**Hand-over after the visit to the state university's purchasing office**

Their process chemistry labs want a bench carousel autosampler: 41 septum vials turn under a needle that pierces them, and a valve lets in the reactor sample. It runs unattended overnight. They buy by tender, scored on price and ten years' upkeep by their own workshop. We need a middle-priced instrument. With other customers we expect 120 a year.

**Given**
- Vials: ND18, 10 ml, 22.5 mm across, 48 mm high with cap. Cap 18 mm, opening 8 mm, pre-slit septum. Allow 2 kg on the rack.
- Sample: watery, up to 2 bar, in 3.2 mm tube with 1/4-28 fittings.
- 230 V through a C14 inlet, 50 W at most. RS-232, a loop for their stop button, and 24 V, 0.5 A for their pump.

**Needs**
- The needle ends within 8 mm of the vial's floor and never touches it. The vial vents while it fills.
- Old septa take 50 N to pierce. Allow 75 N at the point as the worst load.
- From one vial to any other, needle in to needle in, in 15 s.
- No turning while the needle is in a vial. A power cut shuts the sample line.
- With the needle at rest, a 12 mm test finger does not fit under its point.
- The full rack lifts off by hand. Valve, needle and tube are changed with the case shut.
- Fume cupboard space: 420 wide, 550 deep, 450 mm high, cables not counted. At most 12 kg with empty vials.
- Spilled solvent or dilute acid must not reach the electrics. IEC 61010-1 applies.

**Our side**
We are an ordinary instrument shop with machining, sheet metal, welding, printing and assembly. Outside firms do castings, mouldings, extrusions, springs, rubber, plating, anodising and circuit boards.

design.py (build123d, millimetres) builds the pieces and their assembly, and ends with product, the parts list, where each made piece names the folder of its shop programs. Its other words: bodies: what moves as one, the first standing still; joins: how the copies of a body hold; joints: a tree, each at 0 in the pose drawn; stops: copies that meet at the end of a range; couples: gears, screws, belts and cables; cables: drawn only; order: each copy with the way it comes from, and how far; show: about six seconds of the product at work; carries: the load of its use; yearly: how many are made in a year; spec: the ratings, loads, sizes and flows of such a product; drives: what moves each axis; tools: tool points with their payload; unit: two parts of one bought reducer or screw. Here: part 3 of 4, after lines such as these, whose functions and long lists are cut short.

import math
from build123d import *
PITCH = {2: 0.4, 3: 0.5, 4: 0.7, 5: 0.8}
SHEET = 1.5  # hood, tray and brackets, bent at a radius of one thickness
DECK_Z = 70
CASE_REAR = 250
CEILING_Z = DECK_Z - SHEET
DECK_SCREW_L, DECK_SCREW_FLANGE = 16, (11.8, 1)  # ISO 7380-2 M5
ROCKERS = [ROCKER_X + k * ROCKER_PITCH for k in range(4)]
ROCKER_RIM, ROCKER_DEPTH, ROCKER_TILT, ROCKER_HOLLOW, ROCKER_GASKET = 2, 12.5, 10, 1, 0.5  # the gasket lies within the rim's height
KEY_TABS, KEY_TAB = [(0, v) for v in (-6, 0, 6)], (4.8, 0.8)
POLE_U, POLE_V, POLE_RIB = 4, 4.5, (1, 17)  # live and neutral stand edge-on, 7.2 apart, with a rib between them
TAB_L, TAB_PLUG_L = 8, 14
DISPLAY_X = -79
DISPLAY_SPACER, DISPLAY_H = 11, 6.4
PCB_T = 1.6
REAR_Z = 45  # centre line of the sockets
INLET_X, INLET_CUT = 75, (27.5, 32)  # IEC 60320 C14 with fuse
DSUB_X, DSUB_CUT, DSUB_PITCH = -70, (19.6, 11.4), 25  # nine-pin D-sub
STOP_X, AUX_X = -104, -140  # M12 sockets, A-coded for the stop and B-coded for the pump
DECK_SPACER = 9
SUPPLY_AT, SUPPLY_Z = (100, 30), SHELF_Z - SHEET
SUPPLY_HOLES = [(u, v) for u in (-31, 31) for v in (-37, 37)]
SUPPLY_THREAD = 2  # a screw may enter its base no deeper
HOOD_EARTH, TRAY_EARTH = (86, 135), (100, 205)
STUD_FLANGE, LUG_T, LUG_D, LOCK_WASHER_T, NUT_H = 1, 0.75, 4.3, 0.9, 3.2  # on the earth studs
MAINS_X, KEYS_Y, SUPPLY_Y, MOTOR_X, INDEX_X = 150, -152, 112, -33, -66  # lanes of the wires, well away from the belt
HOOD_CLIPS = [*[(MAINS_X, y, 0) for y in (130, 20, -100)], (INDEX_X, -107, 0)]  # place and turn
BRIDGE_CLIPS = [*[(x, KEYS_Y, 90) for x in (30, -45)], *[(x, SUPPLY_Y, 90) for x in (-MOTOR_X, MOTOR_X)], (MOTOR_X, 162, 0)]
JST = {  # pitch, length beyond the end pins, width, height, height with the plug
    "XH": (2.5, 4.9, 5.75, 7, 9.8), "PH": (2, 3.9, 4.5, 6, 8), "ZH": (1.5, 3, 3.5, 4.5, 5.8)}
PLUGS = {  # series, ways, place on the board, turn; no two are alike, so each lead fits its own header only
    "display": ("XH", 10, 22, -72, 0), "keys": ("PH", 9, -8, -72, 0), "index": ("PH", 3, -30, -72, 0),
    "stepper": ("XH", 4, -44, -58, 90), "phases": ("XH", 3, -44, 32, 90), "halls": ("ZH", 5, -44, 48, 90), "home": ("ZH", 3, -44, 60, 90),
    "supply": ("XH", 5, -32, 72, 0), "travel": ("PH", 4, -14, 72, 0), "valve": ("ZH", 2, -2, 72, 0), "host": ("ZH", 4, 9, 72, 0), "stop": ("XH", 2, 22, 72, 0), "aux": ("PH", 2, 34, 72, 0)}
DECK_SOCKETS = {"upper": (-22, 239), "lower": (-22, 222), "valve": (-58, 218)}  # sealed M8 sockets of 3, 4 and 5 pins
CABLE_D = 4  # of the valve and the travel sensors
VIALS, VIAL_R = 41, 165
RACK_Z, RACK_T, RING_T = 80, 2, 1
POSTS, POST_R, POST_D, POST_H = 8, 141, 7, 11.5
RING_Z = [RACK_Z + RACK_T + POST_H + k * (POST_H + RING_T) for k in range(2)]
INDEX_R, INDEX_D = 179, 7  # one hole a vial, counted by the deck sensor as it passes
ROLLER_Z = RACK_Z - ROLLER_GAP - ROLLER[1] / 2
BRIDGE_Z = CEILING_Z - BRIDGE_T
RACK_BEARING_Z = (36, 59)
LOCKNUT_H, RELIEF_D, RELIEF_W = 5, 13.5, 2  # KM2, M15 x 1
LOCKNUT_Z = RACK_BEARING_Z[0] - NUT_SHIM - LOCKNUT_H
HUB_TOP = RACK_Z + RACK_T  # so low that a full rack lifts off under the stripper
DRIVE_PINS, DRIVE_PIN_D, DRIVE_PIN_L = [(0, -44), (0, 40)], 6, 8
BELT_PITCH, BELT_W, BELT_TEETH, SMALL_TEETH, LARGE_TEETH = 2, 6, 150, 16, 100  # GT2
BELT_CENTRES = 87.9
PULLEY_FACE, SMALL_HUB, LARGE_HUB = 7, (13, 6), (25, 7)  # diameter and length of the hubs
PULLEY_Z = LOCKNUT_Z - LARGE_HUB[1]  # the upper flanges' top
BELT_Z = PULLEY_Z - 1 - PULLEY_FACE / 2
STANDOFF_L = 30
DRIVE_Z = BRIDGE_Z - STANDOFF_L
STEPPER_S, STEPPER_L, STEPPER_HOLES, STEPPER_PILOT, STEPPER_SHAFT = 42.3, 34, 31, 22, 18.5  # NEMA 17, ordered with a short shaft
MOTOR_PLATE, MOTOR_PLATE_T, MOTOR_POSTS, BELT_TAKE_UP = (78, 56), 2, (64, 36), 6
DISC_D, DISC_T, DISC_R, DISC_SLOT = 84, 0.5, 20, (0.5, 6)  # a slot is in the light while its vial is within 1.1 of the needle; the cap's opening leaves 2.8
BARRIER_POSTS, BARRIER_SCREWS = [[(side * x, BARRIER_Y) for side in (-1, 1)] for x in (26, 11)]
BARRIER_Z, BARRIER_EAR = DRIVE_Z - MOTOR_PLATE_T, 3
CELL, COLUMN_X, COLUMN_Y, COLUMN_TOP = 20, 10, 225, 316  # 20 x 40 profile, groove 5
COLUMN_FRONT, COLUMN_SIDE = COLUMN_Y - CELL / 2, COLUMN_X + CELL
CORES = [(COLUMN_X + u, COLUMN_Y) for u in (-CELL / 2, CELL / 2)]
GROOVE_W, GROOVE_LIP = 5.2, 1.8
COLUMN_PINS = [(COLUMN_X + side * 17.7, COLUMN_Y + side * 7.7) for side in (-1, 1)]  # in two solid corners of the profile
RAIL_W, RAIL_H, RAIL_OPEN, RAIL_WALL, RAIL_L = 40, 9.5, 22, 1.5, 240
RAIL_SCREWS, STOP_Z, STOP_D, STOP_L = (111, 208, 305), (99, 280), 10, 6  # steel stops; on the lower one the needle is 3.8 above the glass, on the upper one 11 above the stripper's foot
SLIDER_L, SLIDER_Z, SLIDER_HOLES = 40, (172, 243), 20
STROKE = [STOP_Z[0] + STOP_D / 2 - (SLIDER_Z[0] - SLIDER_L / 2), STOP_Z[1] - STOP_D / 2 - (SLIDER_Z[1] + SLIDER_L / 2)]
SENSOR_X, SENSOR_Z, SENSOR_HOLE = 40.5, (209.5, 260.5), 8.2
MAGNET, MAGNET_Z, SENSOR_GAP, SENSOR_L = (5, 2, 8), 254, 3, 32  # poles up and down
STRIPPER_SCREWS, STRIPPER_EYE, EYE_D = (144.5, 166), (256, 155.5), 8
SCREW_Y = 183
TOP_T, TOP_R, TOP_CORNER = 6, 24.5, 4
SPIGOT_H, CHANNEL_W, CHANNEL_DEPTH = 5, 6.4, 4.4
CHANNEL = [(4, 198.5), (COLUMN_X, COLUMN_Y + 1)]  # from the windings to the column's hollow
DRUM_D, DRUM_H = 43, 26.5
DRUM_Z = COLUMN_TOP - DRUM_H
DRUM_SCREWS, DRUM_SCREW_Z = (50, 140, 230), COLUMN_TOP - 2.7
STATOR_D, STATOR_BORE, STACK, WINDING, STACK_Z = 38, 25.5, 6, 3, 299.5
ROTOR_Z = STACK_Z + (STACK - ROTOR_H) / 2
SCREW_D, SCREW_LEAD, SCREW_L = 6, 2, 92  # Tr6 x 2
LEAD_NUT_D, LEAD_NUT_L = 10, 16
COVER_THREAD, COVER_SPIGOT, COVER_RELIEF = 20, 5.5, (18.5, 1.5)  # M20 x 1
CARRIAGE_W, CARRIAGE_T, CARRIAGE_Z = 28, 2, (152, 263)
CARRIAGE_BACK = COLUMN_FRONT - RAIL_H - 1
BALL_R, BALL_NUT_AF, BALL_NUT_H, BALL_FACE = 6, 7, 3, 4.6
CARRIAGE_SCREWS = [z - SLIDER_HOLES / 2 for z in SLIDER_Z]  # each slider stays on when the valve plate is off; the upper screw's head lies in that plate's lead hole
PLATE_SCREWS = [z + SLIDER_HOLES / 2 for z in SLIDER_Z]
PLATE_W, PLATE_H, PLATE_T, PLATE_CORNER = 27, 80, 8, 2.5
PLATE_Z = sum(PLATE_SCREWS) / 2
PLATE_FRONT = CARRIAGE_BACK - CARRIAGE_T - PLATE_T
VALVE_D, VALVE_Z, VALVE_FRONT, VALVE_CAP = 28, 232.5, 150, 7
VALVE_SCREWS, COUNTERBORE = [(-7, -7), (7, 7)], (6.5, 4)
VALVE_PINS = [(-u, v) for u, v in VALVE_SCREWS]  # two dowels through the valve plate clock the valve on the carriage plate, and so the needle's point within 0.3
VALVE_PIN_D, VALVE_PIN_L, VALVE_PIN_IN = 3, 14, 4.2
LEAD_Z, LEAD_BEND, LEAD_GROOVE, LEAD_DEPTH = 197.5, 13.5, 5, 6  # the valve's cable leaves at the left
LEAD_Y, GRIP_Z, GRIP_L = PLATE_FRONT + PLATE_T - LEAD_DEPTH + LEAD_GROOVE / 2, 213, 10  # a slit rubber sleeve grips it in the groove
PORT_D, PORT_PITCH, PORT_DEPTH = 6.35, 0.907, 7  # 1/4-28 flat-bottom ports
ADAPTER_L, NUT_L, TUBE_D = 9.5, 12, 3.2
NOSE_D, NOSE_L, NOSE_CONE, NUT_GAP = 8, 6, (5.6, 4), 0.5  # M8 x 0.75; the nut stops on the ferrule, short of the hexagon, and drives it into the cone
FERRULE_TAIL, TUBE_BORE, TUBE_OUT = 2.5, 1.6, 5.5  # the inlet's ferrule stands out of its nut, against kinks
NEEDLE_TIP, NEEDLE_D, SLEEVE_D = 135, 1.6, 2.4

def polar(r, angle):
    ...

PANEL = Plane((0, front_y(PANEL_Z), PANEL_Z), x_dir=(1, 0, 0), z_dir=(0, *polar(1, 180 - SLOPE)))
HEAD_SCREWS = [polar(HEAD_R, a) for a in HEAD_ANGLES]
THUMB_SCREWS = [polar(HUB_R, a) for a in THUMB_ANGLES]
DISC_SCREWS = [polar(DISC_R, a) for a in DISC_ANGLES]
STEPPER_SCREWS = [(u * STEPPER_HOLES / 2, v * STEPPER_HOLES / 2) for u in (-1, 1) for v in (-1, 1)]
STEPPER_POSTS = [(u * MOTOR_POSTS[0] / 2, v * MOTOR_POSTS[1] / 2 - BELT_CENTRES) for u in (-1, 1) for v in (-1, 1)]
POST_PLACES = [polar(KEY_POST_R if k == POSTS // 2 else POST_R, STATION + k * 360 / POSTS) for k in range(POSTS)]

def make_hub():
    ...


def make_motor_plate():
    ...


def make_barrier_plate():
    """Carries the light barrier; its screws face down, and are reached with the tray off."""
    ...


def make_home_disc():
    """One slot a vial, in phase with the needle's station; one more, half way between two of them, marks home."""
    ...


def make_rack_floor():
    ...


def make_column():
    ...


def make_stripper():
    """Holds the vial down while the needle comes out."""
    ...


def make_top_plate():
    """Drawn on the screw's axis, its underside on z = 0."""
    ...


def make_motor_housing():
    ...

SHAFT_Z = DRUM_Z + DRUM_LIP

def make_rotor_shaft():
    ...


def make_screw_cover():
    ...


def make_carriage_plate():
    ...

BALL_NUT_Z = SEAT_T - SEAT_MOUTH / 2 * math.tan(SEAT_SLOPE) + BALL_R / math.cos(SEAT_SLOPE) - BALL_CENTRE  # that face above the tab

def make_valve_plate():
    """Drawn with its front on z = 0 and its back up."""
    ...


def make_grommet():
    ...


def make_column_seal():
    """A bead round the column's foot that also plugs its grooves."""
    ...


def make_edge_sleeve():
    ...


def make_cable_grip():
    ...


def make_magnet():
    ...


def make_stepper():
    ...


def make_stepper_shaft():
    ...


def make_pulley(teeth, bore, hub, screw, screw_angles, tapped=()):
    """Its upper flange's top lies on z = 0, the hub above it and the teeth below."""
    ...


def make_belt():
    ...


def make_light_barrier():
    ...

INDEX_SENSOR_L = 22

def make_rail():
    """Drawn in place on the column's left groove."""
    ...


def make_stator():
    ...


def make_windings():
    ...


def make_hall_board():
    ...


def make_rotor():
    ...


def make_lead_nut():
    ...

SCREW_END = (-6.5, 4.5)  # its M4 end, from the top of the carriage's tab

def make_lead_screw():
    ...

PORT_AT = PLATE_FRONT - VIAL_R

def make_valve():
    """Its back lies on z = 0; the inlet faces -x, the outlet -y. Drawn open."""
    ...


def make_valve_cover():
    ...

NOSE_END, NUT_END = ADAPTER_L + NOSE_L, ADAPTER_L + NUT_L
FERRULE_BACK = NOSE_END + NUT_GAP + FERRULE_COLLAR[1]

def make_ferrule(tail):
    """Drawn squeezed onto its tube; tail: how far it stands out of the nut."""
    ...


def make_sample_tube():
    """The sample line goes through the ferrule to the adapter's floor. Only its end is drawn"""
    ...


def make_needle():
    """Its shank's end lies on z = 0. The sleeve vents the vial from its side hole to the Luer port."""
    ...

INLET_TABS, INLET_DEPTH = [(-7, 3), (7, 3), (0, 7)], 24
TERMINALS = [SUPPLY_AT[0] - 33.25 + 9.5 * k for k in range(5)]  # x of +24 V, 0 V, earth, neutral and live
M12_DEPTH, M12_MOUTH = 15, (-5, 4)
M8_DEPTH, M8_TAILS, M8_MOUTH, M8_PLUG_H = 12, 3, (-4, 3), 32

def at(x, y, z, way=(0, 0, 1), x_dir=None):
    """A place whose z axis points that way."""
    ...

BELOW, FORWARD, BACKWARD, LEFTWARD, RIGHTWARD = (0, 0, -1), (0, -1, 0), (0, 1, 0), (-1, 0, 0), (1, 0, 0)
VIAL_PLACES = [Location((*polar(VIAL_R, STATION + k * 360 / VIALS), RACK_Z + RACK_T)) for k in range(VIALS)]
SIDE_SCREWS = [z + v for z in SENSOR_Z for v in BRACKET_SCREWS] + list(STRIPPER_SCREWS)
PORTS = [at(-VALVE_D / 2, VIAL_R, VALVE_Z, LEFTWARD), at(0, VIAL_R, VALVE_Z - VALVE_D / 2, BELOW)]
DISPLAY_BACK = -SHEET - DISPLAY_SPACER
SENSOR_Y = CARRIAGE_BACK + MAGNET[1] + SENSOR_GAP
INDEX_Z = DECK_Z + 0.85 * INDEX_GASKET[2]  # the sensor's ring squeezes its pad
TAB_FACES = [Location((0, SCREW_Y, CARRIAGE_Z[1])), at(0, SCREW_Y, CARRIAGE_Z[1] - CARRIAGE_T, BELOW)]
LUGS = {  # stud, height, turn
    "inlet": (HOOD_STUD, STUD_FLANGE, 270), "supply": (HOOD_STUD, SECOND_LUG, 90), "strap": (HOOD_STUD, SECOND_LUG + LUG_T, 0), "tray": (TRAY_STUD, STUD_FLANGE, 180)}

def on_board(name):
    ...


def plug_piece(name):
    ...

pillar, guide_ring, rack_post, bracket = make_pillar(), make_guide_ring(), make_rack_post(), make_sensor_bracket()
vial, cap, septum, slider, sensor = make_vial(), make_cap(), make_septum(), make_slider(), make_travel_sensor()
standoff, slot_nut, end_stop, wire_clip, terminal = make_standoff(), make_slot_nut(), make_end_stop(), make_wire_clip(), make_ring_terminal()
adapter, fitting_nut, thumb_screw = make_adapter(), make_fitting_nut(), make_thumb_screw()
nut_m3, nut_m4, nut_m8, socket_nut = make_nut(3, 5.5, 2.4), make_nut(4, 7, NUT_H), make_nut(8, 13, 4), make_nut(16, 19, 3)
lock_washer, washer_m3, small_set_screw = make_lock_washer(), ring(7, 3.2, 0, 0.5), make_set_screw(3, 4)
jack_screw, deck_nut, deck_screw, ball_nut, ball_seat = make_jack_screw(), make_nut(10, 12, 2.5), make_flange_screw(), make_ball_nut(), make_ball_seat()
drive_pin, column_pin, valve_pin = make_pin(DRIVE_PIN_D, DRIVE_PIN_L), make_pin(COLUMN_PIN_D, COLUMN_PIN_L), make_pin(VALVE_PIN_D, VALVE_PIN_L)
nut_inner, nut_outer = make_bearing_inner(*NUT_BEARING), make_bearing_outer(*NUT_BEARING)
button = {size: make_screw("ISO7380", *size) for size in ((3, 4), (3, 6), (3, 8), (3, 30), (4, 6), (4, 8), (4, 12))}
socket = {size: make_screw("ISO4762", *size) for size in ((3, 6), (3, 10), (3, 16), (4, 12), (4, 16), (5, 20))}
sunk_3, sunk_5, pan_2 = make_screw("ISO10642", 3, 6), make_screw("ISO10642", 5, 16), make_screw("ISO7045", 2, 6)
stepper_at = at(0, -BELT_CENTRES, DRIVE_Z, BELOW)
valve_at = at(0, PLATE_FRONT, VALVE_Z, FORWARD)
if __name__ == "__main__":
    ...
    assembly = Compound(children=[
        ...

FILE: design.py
        Location((0, 0, PULLEY_Z)) * make_home_disc(),  # Home disc-1
        *[Location((x, y, PULLEY_Z + DISC_T)) * button[3, 6] for x, y in DISC_SCREWS],  # Disc screw
        *[Location((x, y, BRIDGE_Z)) * standoff for x, y in STEPPER_POSTS + BARRIER_POSTS],  # Standoff
        Location((0, -BELT_CENTRES, DRIVE_Z - MOTOR_PLATE_T)) * make_motor_plate(),  # Motor plate-1
        *[at(x, y, DRIVE_Z - MOTOR_PLATE_T, BELOW) * button[4, 8] for x, y in STEPPER_POSTS],  # Standoff screw
        *[at(x, y, BARRIER_Z, BELOW) * button[4, 8] for x, y in BARRIER_POSTS],  # Standoff screw
        stepper_at * make_stepper(),  # Stepper-1
        stepper_at * make_stepper_shaft(),  # Stepper shaft-1
        *[at(u, v - BELT_CENTRES, DRIVE_Z - MOTOR_PLATE_T, BELOW) * socket[3, 6] for u, v in STEPPER_SCREWS],  # Stepper screw
        Location((0, -BELT_CENTRES, PULLEY_Z)) * make_pulley(SMALL_TEETH, 5, SMALL_HUB, 3, [0, 90]),  # Small pulley-1
        *[at(x, y - BELT_CENTRES, PULLEY_Z + SMALL_HUB[1] / 2, way) * small_set_screw for x, y, way in ((6, 0, RIGHTWARD), (0, 6.5, BACKWARD))],  # Small set screw
        Location((0, -BELT_CENTRES, BELT_Z), (0, 0, 90)) * make_belt(),  # Belt-1
        Location((0, 0, BARRIER_Z)) * make_barrier_plate(),  # Barrier plate-1
        Location() * make_light_barrier(),  # Light barrier-1
        *[at(x, y, BARRIER_Z - BARRIER_EAR, BELOW) * button[3, 8] for x, y in BARRIER_SCREWS],  # Barrier screw
        *[Location((x, y, DRIVE_Z)) * nut_m3 for x, y in BARRIER_SCREWS],  # Barrier nut
        Location() * make_hub(),  # Hub-1
        *[Location((x, y, HUB_TOP)) * sunk_3 for x, y in HEAD_SCREWS],  # Hub screw
        *[Location((x, y, HUB_TOP - DRIVE_PIN_L)) * drive_pin for x, y in DRIVE_PINS],  # Drive pin
        Location((0, 0, RACK_Z)) * make_rack_floor(),  # Rack floor-1
        *[Location((0, 0, z)) * guide_ring for z in RING_Z],  # Guide ring
        *[Location((x, y, z - POST_H)) * rack_post for z in RING_Z for x, y in POST_PLACES],  # Rack post
        *[Location((x, y, RING_Z[1] + RING_T)) * button[3, 30] for x, y in POST_PLACES],  # Rack screw
        *[at(x, y, RACK_Z, BELOW) * nut_m3 for x, y in POST_PLACES],  # Rack nut
        *[Location((x, y, RACK_Z + RACK_T)) * thumb_screw for x, y in THUMB_SCREWS],  # Thumb screw
        *[place * vial for place in VIAL_PLACES],  # Vial
        *[place * cap for place in VIAL_PLACES],  # Cap
        *[place * septum for place in VIAL_PLACES],  # Septum
        Location((COLUMN_X, COLUMN_Y, DECK_Z)) * make_column(),  # Column-1
        Location((COLUMN_X, COLUMN_Y, DECK_Z)) * make_column_seal(),  # Column seal-1
        Location((COLUMN_X, COLUMN_Y, COLUMN_TOP)) * make_edge_sleeve(),  # Edge sleeve-1
        *[at(x, y, BRIDGE_Z, BELOW) * socket[5, 20] for x, y in CORES],  # Column screw
        *[Location((x, y, BRIDGE_Z)) * column_pin for x, y in COLUMN_PINS],  # Column pin
        *[at(0, COLUMN_FRONT + GROOVE_LIP, z, FORWARD, BELOW if z in STOP_Z else (0, 0, 1)) * slot_nut for z in RAIL_SCREWS + STOP_Z],  # Slot nut
        *[at(COLUMN_SIDE - GROOVE_LIP, COLUMN_Y, z, RIGHTWARD) * slot_nut for z in SIDE_SCREWS],  # Slot nut
        Location() * make_rail(),  # Rail-1
        *[Location((0, 0, z)) * slider for z in SLIDER_Z],  # Slider
        *[at(0, COLUMN_FRONT - RAIL_WALL, z, FORWARD) * button[4, 6] for z in RAIL_SCREWS],  # Groove screw
        *[at(COLUMN_SIDE + SHEET, COLUMN_Y, z, RIGHTWARD) * button[4, 6] for z in SIDE_SCREWS],  # Groove screw
        *[at(0, COLUMN_FRONT - RAIL_WALL, z, FORWARD) * end_stop for z in STOP_Z],  # End stop
        *[at(0, COLUMN_FRONT - RAIL_WALL - STOP_L, z, FORWARD) * button[4, 12] for z in STOP_Z],  # Stop screw
        *[Location((0, 0, z)) * bracket for z in SENSOR_Z],  # Sensor bracket
        *[at(SENSOR_X, SENSOR_Y, z, BACKWARD) * sensor for z in SENSOR_Z],  # Travel sensor
        *[at(SENSOR_X, y, z, way, (0, 0, 1)) * nut_m8 for z in SENSOR_Z for y, way in ((COLUMN_FRONT, FORWARD), (COLUMN_FRONT + SHEET, BACKWARD))],  # Sensor nut
        Location() * make_stripper(),  # Stripper-1
        at(COLUMN_SIDE + SHEET, *STRIPPER_EYE, RIGHTWARD) * make_grommet(),  # Grommet-1
        Location((0, SCREW_Y, COLUMN_TOP)) * make_top_plate(),  # Top plate-1
        *[Location((x, y, COLUMN_TOP + TOP_T)) * sunk_5 for x, y in CORES],  # Top screw
        Location((0, SCREW_Y, DRUM_Z)) * make_motor_housing(),  # Motor housing-1
        *[Location((0, SCREW_Y, 0), (0, 0, a)) * at(DRUM_D / 2, 0, DRUM_SCREW_Z, RIGHTWARD) * pan_2 for a in DRUM_SCREWS],  # Drum screw
        Location((0, SCREW_Y, STACK_Z)) * make_stator(),  # Needle stator-1
        Location((0, SCREW_Y, STACK_Z)) * make_windings(),  # Needle windings-1
        Location((0, SCREW_Y, STACK_Z)) * make_hall_board(),  # Hall encoder-1
        Location((0, SCREW_Y, ROTOR_Z)) * make_rotor(),  # Needle rotor-1
        Location((0, SCREW_Y, SHAFT_Z)) * make_rotor_shaft(),  # Rotor shaft-1
        *[Location((0, SCREW_Y, z)) * nut_outer for z in (SHAFT_Z, COLUMN_TOP - SPIGOT_H)],  # Rotor bearing outer
        *[Location((0, SCREW_Y, z)) * nut_inner for z in (SHAFT_Z, COLUMN_TOP - SPIGOT_H)],  # Rotor bearing inner
        Location((0, SCREW_Y, SHAFT_Z)) * make_lead_nut(),  # Lead nut-1
        Location((0, SCREW_Y, CARRIAGE_Z[1])) * make_lead_screw(),  # Lead screw-1
        *[face * ball_seat for face in TAB_FACES],  # Ball seat
        *[face * Location((0, 0, BALL_NUT_Z)) * ball_nut for face in TAB_FACES],  # Ball nut
        Location((0, SCREW_Y, COLUMN_TOP + TOP_T)) * make_screw_cover(),  # Screw cover-1
        Location() * make_carriage_plate(),  # Carriage plate-1
        Location((SENSOR_X, CARRIAGE_BACK, MAGNET_Z)) * make_magnet(),  # Flag magnet-1
        *[at(0, CARRIAGE_BACK - CARRIAGE_T, z, FORWARD) * button[3, 8] for z in CARRIAGE_SCREWS],  # Carriage screw
        at(0, PLATE_FRONT, PLATE_Z, BACKWARD, LEFTWARD) * make_valve_plate(),  # Valve plate-1
        *[at(0, PLATE_FRONT, z, FORWARD) * socket[3, 16] for z in PLATE_SCREWS],  # Plate screw
        *[at(u, PLATE_FRONT - VALVE_PIN_IN, VALVE_Z + v, BACKWARD) * valve_pin for u, v in VALVE_PINS],  # Valve pin
        Location((0, LEAD_Y, GRIP_Z)) * make_cable_grip(),  # Cable grip-1
        valve_at * make_valve(),  # Valve-1
        valve_at * make_valve_cover(),  # Valve cover-1

        *[at(u, PLATE_FRONT + PLATE_T - COUNTERBORE[1], VALVE_Z + v, BACKWARD) * socket[3, 10] for u, v in VALVE_SCREWS],  # Valve screw
        *[place * adapter for place in PORTS],  # Fitting
        *[place * fitting_nut for place in PORTS],  # Fitting nut
        PORTS[0] * make_ferrule(FERRULE_TAIL),  # Tube ferrule-1
        PORTS[1] * make_ferrule(0),  # Needle ferrule-1
        PORTS[0] * make_sample_tube(),  # Sample tube-1
        Location((0, VIAL_R, VALVE_Z - VALVE_D / 2 - ADAPTER_L)) * make_needle(),  # Needle-1
    ])


# ================================================================ Product

def made(folder, material, finish):
    return {"folder": folder, "material": material, "finish": finish}


def bought(name, material, finish, grams, *threads, **more):
    return {"bought": name, "material": material, "finish": finish, "grams": grams, **({"threads": list(threads)} if threads else {}), **more}


def standard(name, finish="stainless steel"):
    return {"bought": name, "material": "stainless steel 304", "finish": finish}


def thread(male, d, pitch, start, end):
    """A thread between two points, or between two heights on the z axis."""
    return {"male": male, "d": d, "pitch": pitch, **{word: [0, 0, p] if isinstance(p, (int, float)) else list(p) for word, p in (("from", start), ("to", end))}}


def copies(name, last, first=1):
    return [f"{name}-{k}" for k in range(first, last + 1)]


def put(names, way=(0, 0, 1), travel=40, **more):
    """A step of the order; a name without a number is the first copy."""
    names = [names] if isinstance(names, str) else names
    return {"put": [n if n[-1].isdigit() or n[0] == "@" else n + "-1" for n in names], **(more if "path" in more or "in_place" in more else {"from": list(way), "travel": travel, **more})}


def group(name, first, *steps):
    return {"group": name, "steps": [{"put": put(first)["put"]}, *steps]}


def cable(d, finish, *corners):
    """A cable on the frame along straight runs, with bends of 3.5 diameters' radius."""
    points = [Vector(c) for c in corners]
    ways = [(b - a).normalized() for a, b in zip(points, points[1:])]
    through = [(points[0], ways[0])]
    for p, a, b in zip(points[1:], ways, ways[1:]):
        back = 3.5 * d * math.tan(math.radians(a.get_angle(b)) / 2)
        through += [(p - a * back, a), (p + b * back, b)]
    through.append((points[-1], ways[-1]))
    return {"d": d, "finish": finish, "through": [["frame", list(p), list(way)] for p, way in through]}


def to_plug(name, z, pin=None):
    """The last two corners of a cable that comes in at that height, under the middle of its plug or under one pin."""
    series, ways = PLUGS[name][:2]
    top = (on_board(name) * Location((JST[series][0] * (pin - (ways + 1) / 2) if pin else 0, 0, JST[series][4]))).position
    return (top.X, top.Y, z), tuple(top)


def behind(u, v, w, reach):
    """The first two corners of a cable that leaves the back of the front panel."""
    return tuple(PANEL.from_local_coords((u, v, w))), tuple(PANEL.from_local_coords((u, v, w - reach)))


def from_lug(name):
    """The first two corners of a wire that leaves a lug on an earth stud."""
    stud, height, turn = LUGS[name]
    return [tuple((stud * Location((*polar(reach, turn), height + LUG_D / 2))).position) for reach in (17, 29)]


def outside_lead(name, body, start, loop):
    """From a device on that body, round a free loop, to its plug on the deck."""
    end = ((*DECK_SOCKETS[name], DECK_Z + M8_PLUG_H), BELOW)
    return {"d": CABLE_D, "finish": "dark grey rubber", "through": [[on, list(p), list(way)] for on, points in ((body, start), ("frame", [*loop, end])) for p, way in points]}


def valve_cable():
    moving = [((0, LEAD_Y, VALVE_Z - 2.5), BELOW), ((0, LEAD_Y, LEAD_Z + LEAD_BEND), BELOW), ((-LEAD_BEND, LEAD_Y, LEAD_Z), LEFTWARD), ((-26, LEAD_Y, LEAD_Z - 0.5), (-1, 0, -0.1))]
    return outside_lead("valve", "carriage", moving, [((-77, 208, 156), (0, 0.1, -1))])


def sensor_cable(name, z, loop):
    return outside_lead(name, "frame", [((SENSOR_X, SENSOR_Y + SENSOR_L, z), BACKWARD)], loop)


def socket_lead(name, plug, pin=None):
    """From the tails of a deck socket to the board."""
    (x, y), end = DECK_SOCKETS[name], to_plug(plug, 40, pin)
    return cable(2.6, "grey plastic", (x, y, DECK_Z - M8_DEPTH - M8_TAILS), (x, y, 44), (end[0][0], 130, 40), *end)


def motor_cable(name, d, side):
    (u, v), x, z, lane, end = CHANNEL[0], COLUMN_X + side, COLUMN_TOP + CHANNEL_DEPTH - 1.4, MOTOR_X + side, to_plug(name, 38)
    return cable(d, "grey plastic", (u + side, v - 1, STACK_Z + STACK + WINDING + 0.8), (u + side, v - 1, z), (x, COLUMN_Y, z), (x, COLUMN_Y, 46),
                 (lane, 182, BRIDGE_LANE), (lane, 148, BRIDGE_LANE), (lane, 118, 38), (lane, end[0][1], 38), *end)


def supply_wire(pole):
    """One of the two 24 V wires, from its terminal under the bridge to its pin on the board."""
    y, end = SUPPLY_Y + 1.2 - 2.4 * pole, to_plug("supply", 32, 1 + 4 * pole)
    return cable(2, ("red plastic", "black plastic")[pole], (TERMINALS[pole], TERMINAL_Y, TERMINAL_Z), (TERMINALS[pole], 96, TERMINAL_Z), (50, y, BRIDGE_LANE), (-48, y, BRIDGE_LANE), (end[0][0], y, 32), *end)


def key_wire(key, pole):
    """One of a rocker's three wires, from its tab along the bridge's front bar to its pin on the board."""
    y, z, end = KEYS_Y + 1.5 * (pole - 1), BRIDGE_LANE + 1.5 * (key - 1), to_plug("keys", 42, 3 * key + pole + 1)
    return cable(1.2, ("white plastic", "black plastic", "orange plastic")[pole], *behind(ROCKERS[key], KEY_TABS[pole][1], SWITCH_END, 14), (ROCKERS[key], y, z), (end[0][0], y, z), (end[0][0], -70, 42), *end)


def mains_wires(side, colour, terminal):
    """One pole: from the inlet along the right wall to the switch, and back through the same saddles to the supply."""
    x, y, u, out, back = INLET_X + 7 * side, 201.5 + 2 * side, ROCKERS[3] + POLE_U * side, MAINS_X + 1.3 * side, 98 + 2 * side
    return [cable(2.2, colour, (x, INLET_END, REAR_Z + 3), (x, y, REAR_Z + 3), (out, y, REAR_Z + 3), (out, 160, HOOD_LANE + 1.3), (out, -118, HOOD_LANE + 1.3), *behind(u, POLE_V, SWITCH_END, 18)[::-1]),
            cable(2.2, colour, *behind(u, -POLE_V, SWITCH_END, 16), (out, -116, HOOD_LANE - 1.3), (out, 60, HOOD_LANE - 1.3), (out, back, TERMINAL_Z), (terminal, back, TERMINAL_Z), (terminal, TERMINAL_Y, TERMINAL_Z))]


STEEL, ALUMINIUM, TURNING_STEEL, BRONZE = "stainless steel 304", "aluminium 6061-T6", "stainless steel 303", "phosphor bronze"
MOTOR = "frameless torque motor 38 x 6, bore 17, 24 V, 0.07 N m at 2.5 A, Hall sensors"
STEPPER = "NEMA stepper motor 17, 42 x 34, D shaft 5, 0.26 N m, 1.3 A"
SCREW_SET = "lead screw Tr6 x 2 with M4 end and flanged bronze nut, machined to order"
GUIDE = "flat linear guide rail 40 x 9.5, cut to 240 and drilled to order, with two dry-running carriages"
VALVE = "solenoid isolation valve 2/2, 24 V 2.6 W, 1/4-28 ports, with two locating holes"
FITTING = "PEEK compression fitting 1/4-28 for 3.2 mm tube, 10 bar, with ferrule and knurled nut"
KEY = "rectangular rocker switch 21 x 15, sealed to IP65 with FKM, momentary (on)-off-(on), 1-pole, 6 A"
POWER_SWITCH = "rectangular rocker switch 21 x 15, sealed to IP65 with FKM, cut-out 19.2 x 13, 2-pole, 250 V 6 A"
DISPLAY = "small character LCD module 16 x 2, 74 x 31, blue backlight, 5 V"
INDEX_SENSOR = "reflective light sensor M12 with sealed flange and background suppression at 14 mm, NPN, 24 V"  # sees the floor at 7, not the ring at 21
FOOT = "rubber foot 20 x 10, screw hole M4, 9 kg"
VIAL = "headspace vial ND18, 10 ml, with screw cap and pre-slit septum"
EARTH = "#8fb02c plastic"
OUT_OF_PANEL = tuple(PANEL.z_dir)
INTO_PANEL = tuple(-PANEL.z_dir)
INLET_END, TERMINAL_Y, TERMINAL_Z = CASE_REAR - INLET_DEPTH - TAB_L, SUPPLY_AT[1] + 44.3, SUPPLY_Z - 18.5
HOOD_LANE, BRIDGE_LANE = CEILING_Z - 5, BRIDGE_Z - 5  # the middles of the wire saddles
SWITCH_END = -ROCKER_DEPTH - TAB_L
PLUG_COPIES = [plug_piece(name) + "-1" for name in PLUGS]
CLIP_COPIES = copies("Wire clip", len(HOOD_CLIPS + BRIDGE_CLIPS))
DECK_CODES = {"Upper": "A, 3 pins", "Lower": "A, 4 pins", "Valve": "B, 5 pins"}

product = {
    "name": "Carousel autosampler with needle slide",
    "yearly": 120,
    "pieces": {
        "Hood": made("hood", STEEL, "polished stainless steel"),
        "Tray": made("tray", STEEL, "stainless steel"),
        "Supply plate": made("supply_plate", STEEL, "stainless steel"),
        "Pillar": made("pillar", ALUMINIUM, "aluminium"),
        "Display bezel": made("display_bezel", "PA12", "#4b4f50 plastic"),
        "Controller board": made("controller_board", "FR4", "green"),
        "Bridge": made("bridge", ALUMINIUM, "aluminium"),
        "Bearing housing": made("bearing_housing", ALUMINIUM, "aluminium"),
        "Spindle": {**made("spindle", TURNING_STEEL, "stainless steel"), "threads": [thread(True, 15, 1, LOCKNUT_Z, RACK_BEARING_Z[0])]},
        "Inner spacer": made("inner_spacer", TURNING_STEEL, "stainless steel"),
        "Outer spacer": made("outer_spacer", TURNING_STEEL, "stainless steel"),
        "Hub": made("hub", ALUMINIUM, "anodised aluminium"),
        "Motor plate": made("motor_plate", STEEL, "stainless steel"),
        "Barrier plate": made("barrier_plate", STEEL, "stainless steel"),
        "Home disc": made("home_disc", STEEL, "stainless steel"),
        "Support pad": made("support_pad", ALUMINIUM, "black anodised"),
        "Rack floor": made("rack_floor", STEEL, "polished stainless steel"),
        "Guide ring": made("guide_ring", STEEL, "polished stainless steel"),
        "Rack post": made("rack_post", TURNING_STEEL, "stainless steel"),
        "Column": made("column", "aluminium 6063-T6", "anodised aluminium"),
        "Sensor bracket": made("sensor_bracket", STEEL, "stainless steel"),
        "Stripper": made("stripper", STEEL, "stainless steel"),
        "Top plate": {**made("top_plate", ALUMINIUM, "black anodised"), "threads": [thread(False, COVER_THREAD, 1, 0, TOP_T)]},
        "Motor housing": made("motor_housing", ALUMINIUM, "anodised aluminium"),
        "Rotor shaft": made("rotor_shaft", TURNING_STEEL, "stainless steel"),
        "Screw cover": {**made("screw_cover", ALUMINIUM, "anodised aluminium"), "threads": [thread(True, COVER_THREAD, 1, -COVER_SPIGOT, -COVER_RELIEF[1])]},
        "Carriage plate": made("carriage_plate", STEEL, "stainless steel"),
        "Ball seat": made("ball_seat", TURNING_STEEL, "stainless steel"),
        "Ball nut": {**made("ball_nut", BRONZE, "bronze"), "threads": [thread(False, 4, PITCH[4], 0, BALL_NUT_H)]},
        "Valve plate": made("valve_plate", ALUMINIUM, "black anodised"),
        "Stepper": bought(STEPPER, "laminated steel", "black paint", 215, *[thread(False, 3, 0.5, (u, v, 0), (u, v, -4.5)) for u, v in STEPPER_SCREWS]),
        "Stepper shaft": bought(STEPPER, TURNING_STEEL, "ground steel", 4),
        "Small pulley": bought("GT2 belt pulley with two set screws, 16 teeth, bore 5", ALUMINIUM, "aluminium", 3.3, *[thread(False, 3, 0.5, (*polar(2.5, a), 3), (*polar(6.5, a), 3)) for a in (0, 90)]),
        "Large pulley": bought("GT2 belt pulley with one set screw, 100 teeth, bore 12, two M3 holes to order", ALUMINIUM, "aluminium", 82, thread(False, 4, 0.7, (6, 0, 3.5), (12.5, 0, 3.5)),
                               *[thread(False, 3, 0.5, (x, y, 0), (x, y, -7)) for x, y in DISC_SCREWS]),
        "Belt": bought("timing belt round-tooth 2 mm, 6 wide, endless, 300 long, 150 teeth", "rubber", "black rubber", 2.3, flexible=True),
        "Spindle bearing outer": {"bought": "BEARING 6002"},
        "Spindle bearing inner": {"bought": "BEARING 6002"},
        "Rotor bearing outer": {"bought": "BEARING 6802"},
        "Rotor bearing inner": {"bought": "BEARING 6802"},
        "Roller outer": {"bought": "BEARING 684"},
        "Roller inner": {"bought": "BEARING 684"},
        "Wave washer": bought("wave spring washer for bearing 6201, 31.6 x 26.4 x 0.4, 50 N", "spring steel", "blackened steel", 0.8, flexible=True),
        "Circlip": bought("bore circlip DIN 472 32 x 1.2, groove 33.7 x 1.3", "spring steel", "blackened steel", 2.2, flexible=True),
        "Locknut": bought("bearing locknut KM2, M15 x 1", "steel", "steel", 10, thread(False, 15, 1, 0, LOCKNUT_H)),
        "Locknut shim": bought("shim ring 15 x 21 x 1, steel, DIN 988", "steel", "steel", 1.3),
        "V-ring": bought("V-ring seal VA-18", "rubber FKM", "black rubber", 1.3),
        "Sealant": bought("silicone sealant, neutral cure", "silicone", "light grey plastic", 0.2),
        "Column seal": bought("silicone sealant, neutral cure", "silicone", "light grey plastic", 0.5),
        "Cover glass": bought("clear glass, 1 thick, cut to 55.4 x 19.4", "glass", "clear", 2.7),
        "Index gasket": bought("flat rubber gasket 36 x 22 x 1, hole 12.2", "rubber EPDM", "black rubber", 0.8),
        "Key gasket": bought(KEY, "rubber FKM", "black rubber", 0.1),
        "Power switch gasket": bought(POWER_SWITCH, "rubber FKM", "black rubber", 0.1),
        "Light barrier": bought("slotted light barrier, 5 mm gap, 0.5 mm aperture, NPN, 24 V", "PBT-GF30", "black plastic", 5),
        "Index sensor": bought(INDEX_SENSOR, STEEL, "stainless steel", 16, thread(True, 12, 1, 0, -INDEX_SENSOR_L)),
        "Index lens": bought(INDEX_SENSOR, "acrylic", "black plastic", 0.2),
        "Vial": bought(VIAL, "glass", "clear", 11, prop=True),
        "Cap": bought(VIAL, "steel", "#c9bba6 paint", 2, prop=True),
        "Septum": bought(VIAL, "silicone", "#d9a9a0 plastic", 0.4, prop=True),
        "Rail": bought(GUIDE, "aluminium 6063-T6", "anodised aluminium", 75),
        "Slider": bought(GUIDE, "acetal (POM)", "#d8d2b8 plastic", 14, *[thread(False, 3, 0.5, (0, CARRIAGE_BACK, v), (0, CARRIAGE_BACK + 6, v)) for v in (-SLIDER_HOLES / 2, SLIDER_HOLES / 2)]),
        "End stop": bought("round spacer M4 x 6, bore 4.3, outside 10, stainless steel", TURNING_STEEL, "stainless steel", 3),
        "Travel sensor": bought("bistable magnetic switch M8, latching reed contact, 30 V 0.5 A, 5 mm range", "brass", "nickel", 10, thread(True, 8, 1, 0, SENSOR_L - 3)),
        "Flag magnet": bought("block magnet 8 x 5 x 2, neodymium, magnetised along its length", "neodymium", "nickel", 0.6),
        "Needle stator": bought(MOTOR, "laminated silicon steel", "steel", 20),
        "Needle windings": bought(MOTOR, "copper, potted", "copper", 19),
        "Hall encoder": bought(MOTOR, "FR4", "green", 1),
        "Needle rotor": bought(MOTOR, "steel ring with neodymium magnets", "nickel", 17),
        "Lead nut": bought(SCREW_SET, BRONZE, "bronze", 8, thread(False, SCREW_D, SCREW_LEAD, -1, LEAD_NUT_L)),
        "Lead screw": bought(SCREW_SET, TURNING_STEEL, "stainless steel", 16, thread(True, 4, 0.7, *SCREW_END), thread(True, SCREW_D, SCREW_LEAD, SCREW_END[1], SCREW_END[1] + SCREW_L)),
        "Valve": bought(VALVE, "PEEK", "#2e3533 plastic", 55, *[thread(False, 3, 0.5, (u, v, 0), (u, v, 7)) for u, v in VALVE_SCREWS],
                        thread(False, PORT_D, PORT_PITCH, (-VALVE_D / 2, 0, PORT_AT), (PORT_DEPTH - VALVE_D / 2, 0, PORT_AT)),
                        thread(False, PORT_D, PORT_PITCH, (0, -VALVE_D / 2, PORT_AT), (0, PORT_DEPTH - VALVE_D / 2, PORT_AT))),
        "Valve cover": bought(VALVE, "stainless steel 316", "stainless steel", 30),
        "Fitting": bought(FITTING, "PEEK", "#d8c39c plastic", 1.7, thread(True, PORT_D, PORT_PITCH, 0, -PORT_DEPTH), thread(True, NOSE_D, 0.75, ADAPTER_L, NOSE_END)),
        "Fitting nut": bought(FITTING, "PPS-GF40", "#33383b plastic", 2, thread(False, NOSE_D, 0.75, ADAPTER_L + NUT_GAP, FERRULE_BACK)),
        "Tube ferrule": bought(FITTING, "ETFE", "white plastic", 0.4),
        "Needle ferrule": bought(FITTING, "ETFE", "white plastic", 0.3),
        "Sample tube": bought("PTFE tube 3.2 x 1.6", "PTFE", "white plastic", 0.2),
        "Needle": bought("vented septum needle 1.6 x 0.9, thick wall, with welded sleeve and Luer side port", "stainless steel 316", "stainless steel", 5),
        "Display board": bought(DISPLAY, "FR4", "green", 16),
        "Display glass": bought(DISPLAY, "glass", "#3a48b8 plastic", 4),
        "Key housing": bought(KEY, "PA6 V0", "black plastic", 2.8),
        "Key rocker": bought(KEY, "PA6 V0", "black plastic", 0.9),
        "Power switch housing": bought(POWER_SWITCH, "PA6 V0", "black plastic", 3.5),
        "Power rocker": bought(POWER_SWITCH, "PA6 V0", "#74777d plastic", 0.9),
        "Key plug": bought("push-on receptacle housing, 3 x 4.8 mm", "PA6 V0", "white plastic", 2),
        "Power switch plug": bought("push-on receptacle housing, 4 x 4.8 mm, poles 8 apart, 250 V", "PA6 V0", "white plastic", 3),
        "Inlet plug": bought("push-on receptacle housing, 3 x 6.3 mm", "PA6 V0", "white plastic", 5),
        "Mains inlet": bought("IEC appliance inlet C14, 10 A, with fuse, snap-in, 1.5 mm panel", "PA6 V0", "black plastic", 17),  # its drawer holds a T2A fuse, 5 x 20
        "Power supply": bought("enclosed power supply 230 V to 24 V 50 W, 2.2 A, 99 x 82 x 30", "aluminium", "aluminium", 230,
                               *[thread(False, 3, 0.5, (u, v, 0), (u, v, SUPPLY_THREAD)) for u, v in SUPPLY_HOLES]),
        "Host socket": bought("D-sub socket, nine pins, RS-232", "steel", "nickel", 7, *[thread(False, 3, 0.5, (u, 0, 0), (u, 0, -5)) for u in (-DSUB_PITCH / 2, DSUB_PITCH / 2)]),
        "Jack screw": bought("D-sub jack screw M3", "brass", "nickel", 0.9, thread(True, 3, 0.5, 0, -6)),
        **{name: bought(f"M12 panel socket, {code}, 4 A, M16 x 1.5 front mount", "brass", "nickel", 21, thread(True, 16, 1.5, 0, -M12_DEPTH), thread(False, 12, 1, *M12_MOUTH))
           for name, code in (("Rear socket", "A-coded, 4 pins"), ("Pump socket", "B-coded, 5 pins"))},
        "Socket nut": bought("hex lock nut M16x1.5, 19 across flats, 3 high", "brass", "nickel", 2.8, thread(False, 16, 1.5, 0, 3)),
        "Stop plug": bought("M12 bridging plug for the stop circuit, A-coded, 4 A", "PA6", "red plastic", 8, thread(True, 12, 1, M12_MOUTH[0] + 1, M12_MOUTH[1])),
        **{plug_piece(name): bought(f"JST {series} header with plug, {ways} ways, {amps} A", "PA6 V0", "white plastic", round(0.04 * ways * JST[series][0] ** 2, 1))
           for name, (series, ways, *_) in PLUGS.items() for amps in [{"XH": 3, "PH": 2, "ZH": 1}[series]]},
        **{f"{name} socket": bought(f"circular connector M8 {code}, panel, front mount, sealed, 30 V, 3 A", "brass", "nickel", 6, thread(True, 10, 0.75, 0, -M8_DEPTH), thread(False, 8, 1, *M8_MOUTH))
           for name, code in DECK_CODES.items()},
        **{f"{name} plug": bought(f"circular connector M8 {code}, cable plug, straight, moulded onto its lead, 30 V, 3 A", "brass, overmoulded", "black plastic", 6, thread(True, 8, 1, M8_MOUTH[0] + 0.5, M8_MOUTH[1])) for name, code in DECK_CODES.items()},
        "Deck socket nut": bought("hex lock nut M10x0.75, 12 across flats, 2.5 high", "brass", "nickel", 1, thread(False, 10, 0.75, 0, 2.5)),
        "Ring terminal": bought("insulated ring lug for an M4 stud and 1.5 mm2 wire", "copper, tinned", "tin", 0.6),
        "Lock washer": bought("spring lock washer M4, DIN 127 B, 4.1 x 7.6 x 0.9", "zinc steel", "zinc steel", 0.2),
        "Wire clip": bought("self-adhesive nylon wire saddle 13 x 13", "PA6", "white plastic", 0.4),
        "Edge sleeve": bought("rubber cable sleeve 13 x 10.4 x 8", "rubber", "black rubber", 0.5),
        "Cable grip": bought("slit rubber cable sleeve 5.4 x 4 x 10", "rubber", "black rubber", 0.1),
        "Grommet": bought("rubber grommet for an 8 mm hole, 8 x 3, 1.5 mm panel", "rubber", "black rubber", 0.5, flexible=True),
        "Cable bush": bought("collared rubber cable sleeve for an 11.2 mm hole, bore 9.6", "rubber", "black rubber", 0.4),
        "Foot": bought(FOOT, "rubber", "black rubber", 2.8),
        "Foot washer": bought(FOOT, "zinc steel", "zinc steel", 0.6),
        "Slot nut": bought("T-slot nut for profile, slot 5, M4, drop-in with ball, steel", "mild steel", "zinc steel", 2.4, thread(False, 4, 0.7, 0.8, -3.7)),
        "Standoff": bought("male-female hexagon standoff M4 x 30, stud shortened to 5, 7 across flats, steel", "mild steel", "zinc steel", 9, thread(True, 4, 0.7, 0, 5), thread(False, 4, 0.7, -STANDOFF_L, 10 - STANDOFF_L)),
        **{name: bought("weld stud M3 x 16, ISO 13918 PT, stainless", STEEL, "stainless steel", 0.9, thread(True, 3, 0.5, 2, 16)) for name in ("Display stud", "Deck stud")},
        "Hood earth stud": bought("weld stud M4 x 16, ISO 13918 PT, stainless", STEEL, "stainless steel", 1.4, thread(True, 4, 0.7, 2, 16)),
        "Tray earth stud": bought("weld stud M4 x 8, ISO 13918 PT, stainless", STEEL, "stainless steel", 0.8, thread(True, 4, 0.7, 2, 8)),
        **{name: bought(f"round spacer 7 x 4.6 x {length}, nylon", "PA6", "white plastic", 0.2) for name, length in (("Display spacer", DISPLAY_SPACER), ("Deck spacer", DECK_SPACER))},
        "Thumb screw": bought("knurled thumb screw DIN 653 M4 x 8, flat", TURNING_STEEL, "stainless steel", 6, thread(True, 4, 0.7, 0, -8)),
        "Panel nut": bought("hex lock nut M12x1, 15 across flats, 2.5 high", "brass", "nickel", 1.7, thread(False, 12, 1, 0, 2.5)),
        "Sensor nut": standard("ISO4035 M8x1", "nickel"),
        "Clinch nut": {**standard("CLINCH M4"), "material": "precipitation-hardened stainless steel A286"},  # type SP, for stainless sheet up to HRB 90
        "Drive pin": standard("ISO2338 6x8"),
        "Roller pin": standard("ISO2338 4x12"),
        "Column pin": standard("ISO2338 2x12"),
        "Valve pin": standard("ISO2338 3x14"),
        "Deck screw": bought("flanged button head socket screw M5 x 16, ISO 7380-2, stainless", STEEL, "stainless steel", 3.6, thread(True, 5, PITCH[5], 0, -DECK_SCREW_L)),
        "Foot screw": standard("ISO7380 M4x12"),
        "Stop screw": standard("ISO7380 M4x12"),
        "Case screw": standard("ISO7380 M4x6"),
        "Groove screw": standard("ISO7380 M4x6"),
        "Standoff screw": standard("ISO7380 M4x8"),
        "Supply screw": standard("ISO7380 M3x4"),
        "Supply washer": standard("ISO7089 M3"),
        "Disc screw": standard("ISO7380 M3x6"),
        "Carriage screw": standard("ISO7380 M3x8"),
        "Barrier screw": standard("ISO7380 M3x8"),
        "Rack screw": standard("ISO7380 M3x30"),
        "Stepper screw": standard("ISO4762 M3x6"),
        "Valve screw": standard("ISO4762 M3x10"),
        "Plate screw": standard("ISO4762 M3x16"),
        "Housing screw": standard("ISO4762 M4x12"),
        "Pad screw": standard("ISO4762 M4x16"),
        "Column screw": standard("ISO4762 M5x20"),
        "Hub screw": standard("ISO10642 M3x6"),
        "Top screw": standard("ISO10642 M5x16"),
        "Drum screw": standard("ISO7045 M2x6", "blackened steel"),
        "Large set screw": standard("ISO4026 M4x6"),
        "Small set screw": standard("ISO4026 M3x4"),
        "Display nut": standard("ISO4032 M3"),
        "Board nut": standard("ISO4032 M3"),
        "Supply nut": standard("ISO4032 M3"),
        "Rack nut": standard("ISO4032 M3"),
        "Earth nut": standard("ISO4032 M4"),
        "Barrier nut": standard("ISO4032 M3"),
    },
    "bodies": {
        "frame": ["Hood-1"],
        "rack": ["Spindle-1", *copies("Spindle bearing inner", 2), "Inner spacer-1", "V-ring-1", "Locknut shim-1", "Locknut-1", "Large pulley-1", "Large set screw-1", "Home disc-1", *copies("Disc screw", 2),
                 "Hub-1", *copies("Hub screw", 3), *copies("Drive pin", 2), "Rack floor-1", *copies("Guide ring", 2), *copies("Rack post", 2 * POSTS), *copies("Rack screw", POSTS),
                 *copies("Rack nut", POSTS), *copies("Thumb screw", 2), *copies("Vial", VIALS), *copies("Cap", VIALS), *copies("Septum", VIALS)],
        "stepper rotor": ["Stepper shaft-1", "Small pulley-1", *copies("Small set screw", 2)],
        "carriage": ["Carriage plate-1", "Flag magnet-1", *copies("Slider", 2), *copies("Carriage screw", 2), "Valve plate-1", "Cable grip-1", *copies("Plate screw", 2),
                     "Valve-1", "Valve cover-1", *copies("Valve screw", 2), *copies("Valve pin", 2), *copies("Fitting", 2), *copies("Fitting nut", 2), "Tube ferrule-1", "Needle ferrule-1",
                     "Sample tube-1", "Needle-1", "Lead screw-1", *copies("Ball seat", 2), *copies("Ball nut", 2)],
        "needle rotor": ["Rotor shaft-1", "Needle rotor-1", "Lead nut-1", *copies("Rotor bearing inner", 2)],
        "roller": ["Roller outer-1"],
    },
    # The locknut, the ball nuts, the set screws, the screw cover, and the screws of hub, disc, barrier, rack, drum and carriage go in with medium thread locker; the screws through the deck, with sealant.
    "joins": [
        *[[stud, "Hood-1", "weld"] for stud in [*copies("Display stud", 4), *copies("Deck stud", 10), "Hood earth stud-1"]],  # capacitor-discharge stud welds
        ["Tray earth stud-1", "Tray-1", "weld"],
        *[[nut, "Hood-1", "press"] for nut in copies("Clinch nut", 2)],
        *[[nut, "Tray-1", "press"] for nut in copies("Clinch nut", 4, 3)],
        ["Display bezel-1", "Hood-1", "glue"],
        ["Cover glass-1", "Display bezel-1", "glue"],
        *[[housing, "Hood-1", "snap"] for housing in [*copies("Key housing", 3), "Power switch housing-1"]],
        *[[f"Key plug-{k}", f"Key housing-{k}", "press"] for k in (1, 2, 3)],  # these, the power switch's and the inlet's are sprung push-on contacts that pull off by hand
        ["Power switch plug-1", "Power switch housing-1", "press"],
        ["Mains inlet-1", "Hood-1", "snap"],
        ["Inlet plug-1", "Mains inlet-1", "press"],
        *[[plug, "Controller board-1", "solder"] for plug in PLUG_COPIES],  # only the header is soldered; its plug pulls out
        *[[clip, "Hood-1" if k < len(HOOD_CLIPS) else "Bridge-1", "glue"] for k, clip in enumerate(CLIP_COPIES)],
        *[["Cable bush-1", plate, "press"] for plate in ("Hood-1", "Bridge-1")],
        ["Edge sleeve-1", "Column-1", "press"],
        ["Sealant-1", "Hood-1", "glue"],
        ["Sealant-1", "Bearing housing-1", "glue"],
        ["Column seal-1", "Hood-1", "glue"],
        ["Column seal-1", "Column-1", "glue"],
        ["Roller pin-1", "Support pad-1", "press"],
        ["Roller inner-1", "Roller pin-1", "press"],
        ["Flag magnet-1", "Carriage plate-1", "glue"],
        ["Circlip-1", "Bearing housing-1", "snap"],
        ["V-ring-1", "Spindle-1", "press"],
        *[[pin, seat, "press"] for name, seat in (("Drive pin", "Hub-1"), ("Column pin", "Bridge-1"), ("Valve pin", "Valve plate-1")) for pin in copies(name, 2)],
        *[[vial, "Rack floor-1", "rests"] for vial in copies("Vial", VIALS)],
        ["Grommet-1", "Stripper-1", "snap"],
        ["Needle stator-1", "Motor housing-1", "glue"],
        ["Needle rotor-1", "Rotor shaft-1", "glue"],
        ["Lead nut-1", "Rotor shaft-1", "glue"],  # retaining compound; the flange takes the piercing force
        *[[inner, "Rotor shaft-1", "press"] for inner in copies("Rotor bearing inner", 2)],
        ["Rotor bearing outer-2", "Top plate-1", "press"],
        ["Sample tube-1", "Tube ferrule-1", "crimp"],  # here and at the needle the nut squeezes the ferrule, which lets go when it is undone
        ["Needle-1", "Needle ferrule-1", "crimp"],
    ],
    # The four rockers tilt inside their housings as sold, and have no joints here
    "joints": [
        {"name": "rack", "type": "hinge", "on": "frame", "moves": "rack", "at": [0, 0, RACK_BEARING_Z[1]], "axis": [0, 0, 1]},
        {"name": "needle", "type": "slide", "on": "frame", "moves": "carriage", "at": [0, COLUMN_FRONT - RAIL_H / 2, sum(SLIDER_Z) / 2], "axis": [0, 0, 1], "range": STROKE},
        {"name": "stepper rotor", "type": "hinge", "on": "frame", "moves": "stepper rotor", "at": [0, -BELT_CENTRES, DRIVE_Z], "axis": [0, 0, 1]},
        {"name": "needle rotor", "type": "hinge", "on": "frame", "moves": "needle rotor", "at": [0, SCREW_Y, STACK_Z], "axis": [0, 0, 1]},
        {"name": "roller", "type": "hinge", "on": "frame", "moves": "roller", "at": [0, VIAL_R, ROLLER_Z], "axis": [0, 1, 0]},
    ],
    "stops": [{"joint": "needle", "at": STROKE[k], "between": [f"Slider-{k + 1}", f"End stop-{k + 1}"]} for k in (0, 1)],
    "couples": [
        {"follows": "stepper rotor", "drive": "rack", "ratio": LARGE_TEETH / SMALL_TEETH, "between": ["Small pulley-1", "Large pulley-1"], "belt": "Belt-1"},
        {"follows": "needle rotor", "drive": "needle", "ratio": -360 / SCREW_LEAD, "between": ["Lead nut-1", "Lead screw-1"], "unit": True},
    ],
    "drives": [
        # The stepper works at half its holding torque, and the belt gives 6.25 : 1.
        {"joint": "rack", "by": ["Stepper-1", "Stepper shaft-1"], "rated": 0.75, "peak": 1.5, "speed": 36, "brake": False},
        # U4 chops the winding current at 1.7 A, whatever the processor does: 60 N at a thread friction of 0.15, 75 N at 0.10. Thread and seals hold the carriage without current.
        {"joint": "needle", "by": ["Needle stator-1", "Needle rotor-1"], "rated": 60, "peak": 75, "speed": 20, "brake": False},
    ],
    "tools": [
        {"on": "Needle-1", "at": [0, VIAL_R, NEEDLE_TIP], "payload_kg": 0.2},
        {"on": "Rack floor-1", "at": [0, 0, RACK_Z + RACK_T], "payload_kg": 2},
    ],
    # Rails: 230 V, 0.4 A from the fused inlet through the two-pole rocker to the supply; hood, tray and supply are earthed.
    #        24 V, 2.2 A from the supply to the board (fuse F1, 2 A), for the sensors and the two rails below.
    #        24 V drive rail, 1.5 A (stepper 0.4, needle motor 0.5, valve 0.1, pump 0.5): leaves the board by the "stop" cable, and comes back only through the stop button or bridging plug.
    #        5 V, 0.5 A from converter U1, for the processor, the display, the Hall sensors and RS-232.
    # Stepper, 1.3 A a phase: driver U3, cable "stepper". Needle motor, 1.8 A peak: commutating bridge U4, cable "phases"; its Hall encoder: U4 and U2, cable "halls".
    # Valve, 0.11 A, shut without current: Q1, cable "valve". Outside pump, 0.5 A: Q2 and resettable fuse F3, cable "aux". Q1 and Q2 limit their own current and heat.
    # Host port: U5, cable "host". Display: U2, ribbon "display".
    # Inputs of U2: the two travel sensors ("travel"), the light barrier ("home"), the deck sensor ("index") and the three rockers ("keys").
    # The needle goes down only while the light barrier sees a vial's slot and the deck sensor sees the rack's floor; slot and hole together are home.
    # The user lays the sample tube: from the inlet's ferrule round to the valve plate's groove, and in a free loop to the stripper's grommet
    # Only the earth strap goes from hood to tray; its slack lies in the rear corner, as drawn.
    "cables": [
        valve_cable(),
        sensor_cable("upper", SENSOR_Z[1], [((49, 263, 228), (0, 0.1, -1)), ((45.5, 265, 190), (-0.05, 0, -1)), ((29, 263, 171), (-1, -0.1, -0.3)), ((-11, 250, 143), (-0.6, -0.45, -1))]),
        sensor_cable("lower", SENSOR_Z[0], [((41, 256, 196), (-0.3, 0.2, -1)), ((27, 254, 184), (-1, -0.1, -0.15)), ((-3, 248, 175), (-1, -0.45, -0.5)), ((-19, 230, 146), (-0.2, -0.45, -1))]),
        socket_lead("upper", "travel", 3.5),
        socket_lead("lower", "travel", 1.5),
        socket_lead("valve", "valve"),
        motor_cable("phases", 2.6, 1.2),
        motor_cable("halls", 2.2, -1.4),
        cable(3.2, "grey plastic", (-STEPPER_S / 2, -BELT_CENTRES, 58), (-52, -BELT_CENTRES, 58), (-52, -62, 36), *to_plug("stepper", 36)),
        cable(3, "black rubber", (0, 62, 22), (0, 80, 22), *to_plug("home", 32)),
        cable(3, "black rubber", (0, -INDEX_R, INDEX_Z - INDEX_SENSOR_L), (0, -INDEX_R, 35), (INDEX_X, -152, 35), (INDEX_X, -124, HOOD_LANE), (INDEX_X, -92, HOOD_LANE), (INDEX_X, -72, 38), *to_plug("index", 38)),
        cable(1, "grey plastic", *behind(DISPLAY_X, 0, DISPLAY_BACK - PCB_T - 8, 15), (-112, -110, 40), *to_plug("display", 40)),
        *[key_wire(key, pole) for key in range(3) for pole in range(3)],
        *[cable(3, "grey plastic", (x, y, REAR_Z), (x, 170, REAR_Z), (to_plug(name, 0)[0][0], 120, 36), *to_plug(name, 36))
          for name, x, y in (("host", DSUB_X, CASE_REAR - SHEET - 10), ("stop", STOP_X, CASE_REAR - M12_DEPTH), ("aux", AUX_X, CASE_REAR - M12_DEPTH))],
        supply_wire(0),
        supply_wire(1),
        *mains_wires(1, "brown plastic", TERMINALS[4]),
        *mains_wires(-1, "blue plastic", TERMINALS[3]),
        cable(2.4, EARTH, (INLET_X, INLET_END, REAR_Z + 7), (INLET_X, 188, REAR_Z + 7), *from_lug("inlet")[::-1]),
        cable(2.4, EARTH, *from_lug("supply"), (TERMINALS[2], 90, TERMINAL_Z), (TERMINALS[2], TERMINAL_Y, TERMINAL_Z)),
        cable(2.4, EARTH, *from_lug("strap"), (134, 142, 40), (130, 170, 15), (55, 170, 15), (55, TRAY_EARTH[1], 15), from_lug("tray")[0]),
    ],
    "order": [
        {"put": ["Hood-1"]},
        put(copies("Display stud", 4), INTO_PANEL), put([*copies("Deck stud", 10), "Hood earth stud"], BELOW), put(copies("Clinch nut", 2), path=[[0, 0, 3], [0, 30, 0], [0, 0, -20]]),
        group("spindle", "Spindle", put("V-ring", BELOW, 80), put("Bearing housing", BELOW, 80),
              put(["Spindle bearing outer-2", "Spindle bearing inner-2"], BELOW, 80), put("Inner spacer", BELOW, 60), put("Wave washer", BELOW, 60), put("Outer spacer", BELOW, 60),
              put(["Spindle bearing outer-1", "Spindle bearing inner-1"], BELOW), put("Circlip", BELOW), put("Locknut shim", BELOW), put("Locknut", BELOW)),
        group("pulley", "Large pulley", put("Home disc"), put(copies("Disc screw", 2))),
        group("stepper", ["Stepper", "Stepper shaft"], put("Motor plate", BELOW), put(copies("Stepper screw", 4), BELOW), put("Small pulley", BELOW), put("Small set screw-1", RIGHTWARD),
              put("Small set screw-2", BACKWARD)),
        group("drive", "Bridge", put("@spindle", BELOW, 60), put(copies("Housing screw", 4), BELOW), put("@pulley", BELOW), put("Large set screw", RIGHTWARD),
              put(copies("Standoff", 6), BELOW), put("@stepper", BELOW, 70),
              put("Belt", in_place="wound"),  # slipped over the flanges with the motor slid in, then tensioned by the slots
              put(copies("Standoff screw", 4), BELOW), put(copies("Column pin", 2))),
        put("@drive", BELOW, 90), put(copies("Pillar", 4), BELOW, 60), put(copies("Deck screw", 4)), put("Cable bush"), put("Sealant", in_place="poured"),
        group("pad", "Support pad", put(["Roller outer", "Roller inner"]), put("Roller pin", FORWARD)),
        put("@pad"), put(copies("Pad screw", 2), BELOW), put("Index gasket"), put(["Index sensor", "Index lens"]), put("Panel nut", BELOW),
        put([f"{name} socket" for name in DECK_CODES]), put(copies("Deck socket nut", 3), BELOW),
        group("bezel", "Display bezel", put("Cover glass", INTO_PANEL)),
        put("@bezel", OUT_OF_PANEL), put(copies("Display spacer", 4), INTO_PANEL, 25), put(["Display board", "Display glass"], INTO_PANEL, 25), put(copies("Display nut", 4), INTO_PANEL, 15),
        *[put([f"Key housing-{k}", f"Key rocker-{k}", f"Key gasket-{k}"], OUT_OF_PANEL) for k in (1, 2, 3)], put(["Power switch housing", "Power rocker", "Power switch gasket"], OUT_OF_PANEL),
        put([*copies("Key plug", 3), "Power switch plug"], INTO_PANEL, 10),
        group("rotor", "Rotor shaft", put("Lead nut", BELOW), put("Needle rotor"), put(["Rotor bearing outer-1", "Rotor bearing inner-1"], BELOW)),
        group("drum", "Motor housing", put(["Needle stator", "Needle windings", "Hall encoder"])),
        group("head", "Top plate", put(["Rotor bearing outer-2", "Rotor bearing inner-2"], BELOW),
              put("@rotor", BELOW),  # the inner ring is backed through the cover's hole, so that no force goes through the balls
              put("@drum", BELOW), *[put(f"Drum screw-{k}", (*polar(1, a), 0), 10) for k, a in enumerate(DRUM_SCREWS, 1)],
              put("Lead screw", BELOW, 110), put("Ball nut-1", BELOW), put("Screw cover", travel=60)),
        group("plate", "Carriage plate", put("Flag magnet", BACKWARD)),
        # The rear nuts go on from the sensors' faces, as the plugs that are moulded onto their leads don't pass them.
        group("lower sensor", "Travel sensor-1", put("Sensor nut-2", FORWARD)), group("upper sensor", "Travel sensor-2", put("Sensor nut-4", FORWARD)),

        group("column", "Column", put("Edge sleeve"), *[put(f"Slot nut-{k}", travel=250) for k in (4, 1, 2, 5, 3, 10, 11, 6, 7, 8, 9)],
              put(["Rail", "Slider-1", "Slider-2"], FORWARD), put(copies("Groove screw", 3), FORWARD), put(copies("End stop", 2), FORWARD), put(copies("Stop screw", 2), FORWARD),
              put(copies("Sensor bracket", 2), RIGHTWARD), put(copies("Groove screw", 7, 4), RIGHTWARD),
              put("@lower sensor", BACKWARD), put("@upper sensor", BACKWARD), put(["Sensor nut-1", "Sensor nut-3"], FORWARD),
              put("@plate", FORWARD), put(copies("Carriage screw", 2), FORWARD), put("Ball seat-1", travel=70), put("@head", travel=70), put(copies("Top screw", 2)),
              put("Ball seat-2", BELOW), put("Ball nut-2", BELOW)),  # locked with the carriage parked, where the lead nut holds the screw on its axis
        put("@column"), put(copies("Column screw", 2), BELOW), put("Column seal", in_place="poured"), put(["Upper plug", "Lower plug"]),
        put("Mains inlet", BACKWARD, 50), put("Inlet plug", FORWARD, 20), put("Host socket", FORWARD), put(copies("Jack screw", 2), BACKWARD),
        put(["Rear socket", "Pump socket"], BACKWARD), put(copies("Socket nut", 2), FORWARD, 20), put("Stop plug", BACKWARD),
        group("board", "Controller board", put(PLUG_COPIES, BELOW)),
        group("supply", "Power supply", put("Supply plate"), put(copies("Supply washer", 4)), put(copies("Supply screw", 4))),
        put(copies("Deck spacer", 10), BELOW), put("@board", BELOW, 70), put(copies("Board nut", 6), BELOW), put("@supply", BELOW, 70), put(copies("Supply nut", 4), BELOW), put(CLIP_COPIES, BELOW),
        *[put(name, BELOW) for name in ("Ring terminal-1", "Lock washer-1", "Earth nut-1", "Ring terminal-2", "Ring terminal-3", "Lock washer-2", "Earth nut-2")],
        group("valve", "Valve plate", put(copies("Valve pin", 2), FORWARD), put(["Valve", "Valve cover"], FORWARD), put(copies("Valve screw", 2), BACKWARD), put("Cable grip", BACKWARD),
              put(["Fitting-1", "Tube ferrule", "Fitting nut-1"], LEFTWARD), put("Sample tube", LEFTWARD), put(["Fitting-2", "Needle ferrule", "Fitting nut-2"], BELOW)),
        put("@valve", path=[[0, -3, 0], [0, 0, -2], [0, -60, 0]]), put(copies("Plate screw", 2), FORWARD), put("Valve plug"), put("Needle", BELOW, 20),
        group("stripper", "Stripper", put("Grommet", RIGHTWARD)),
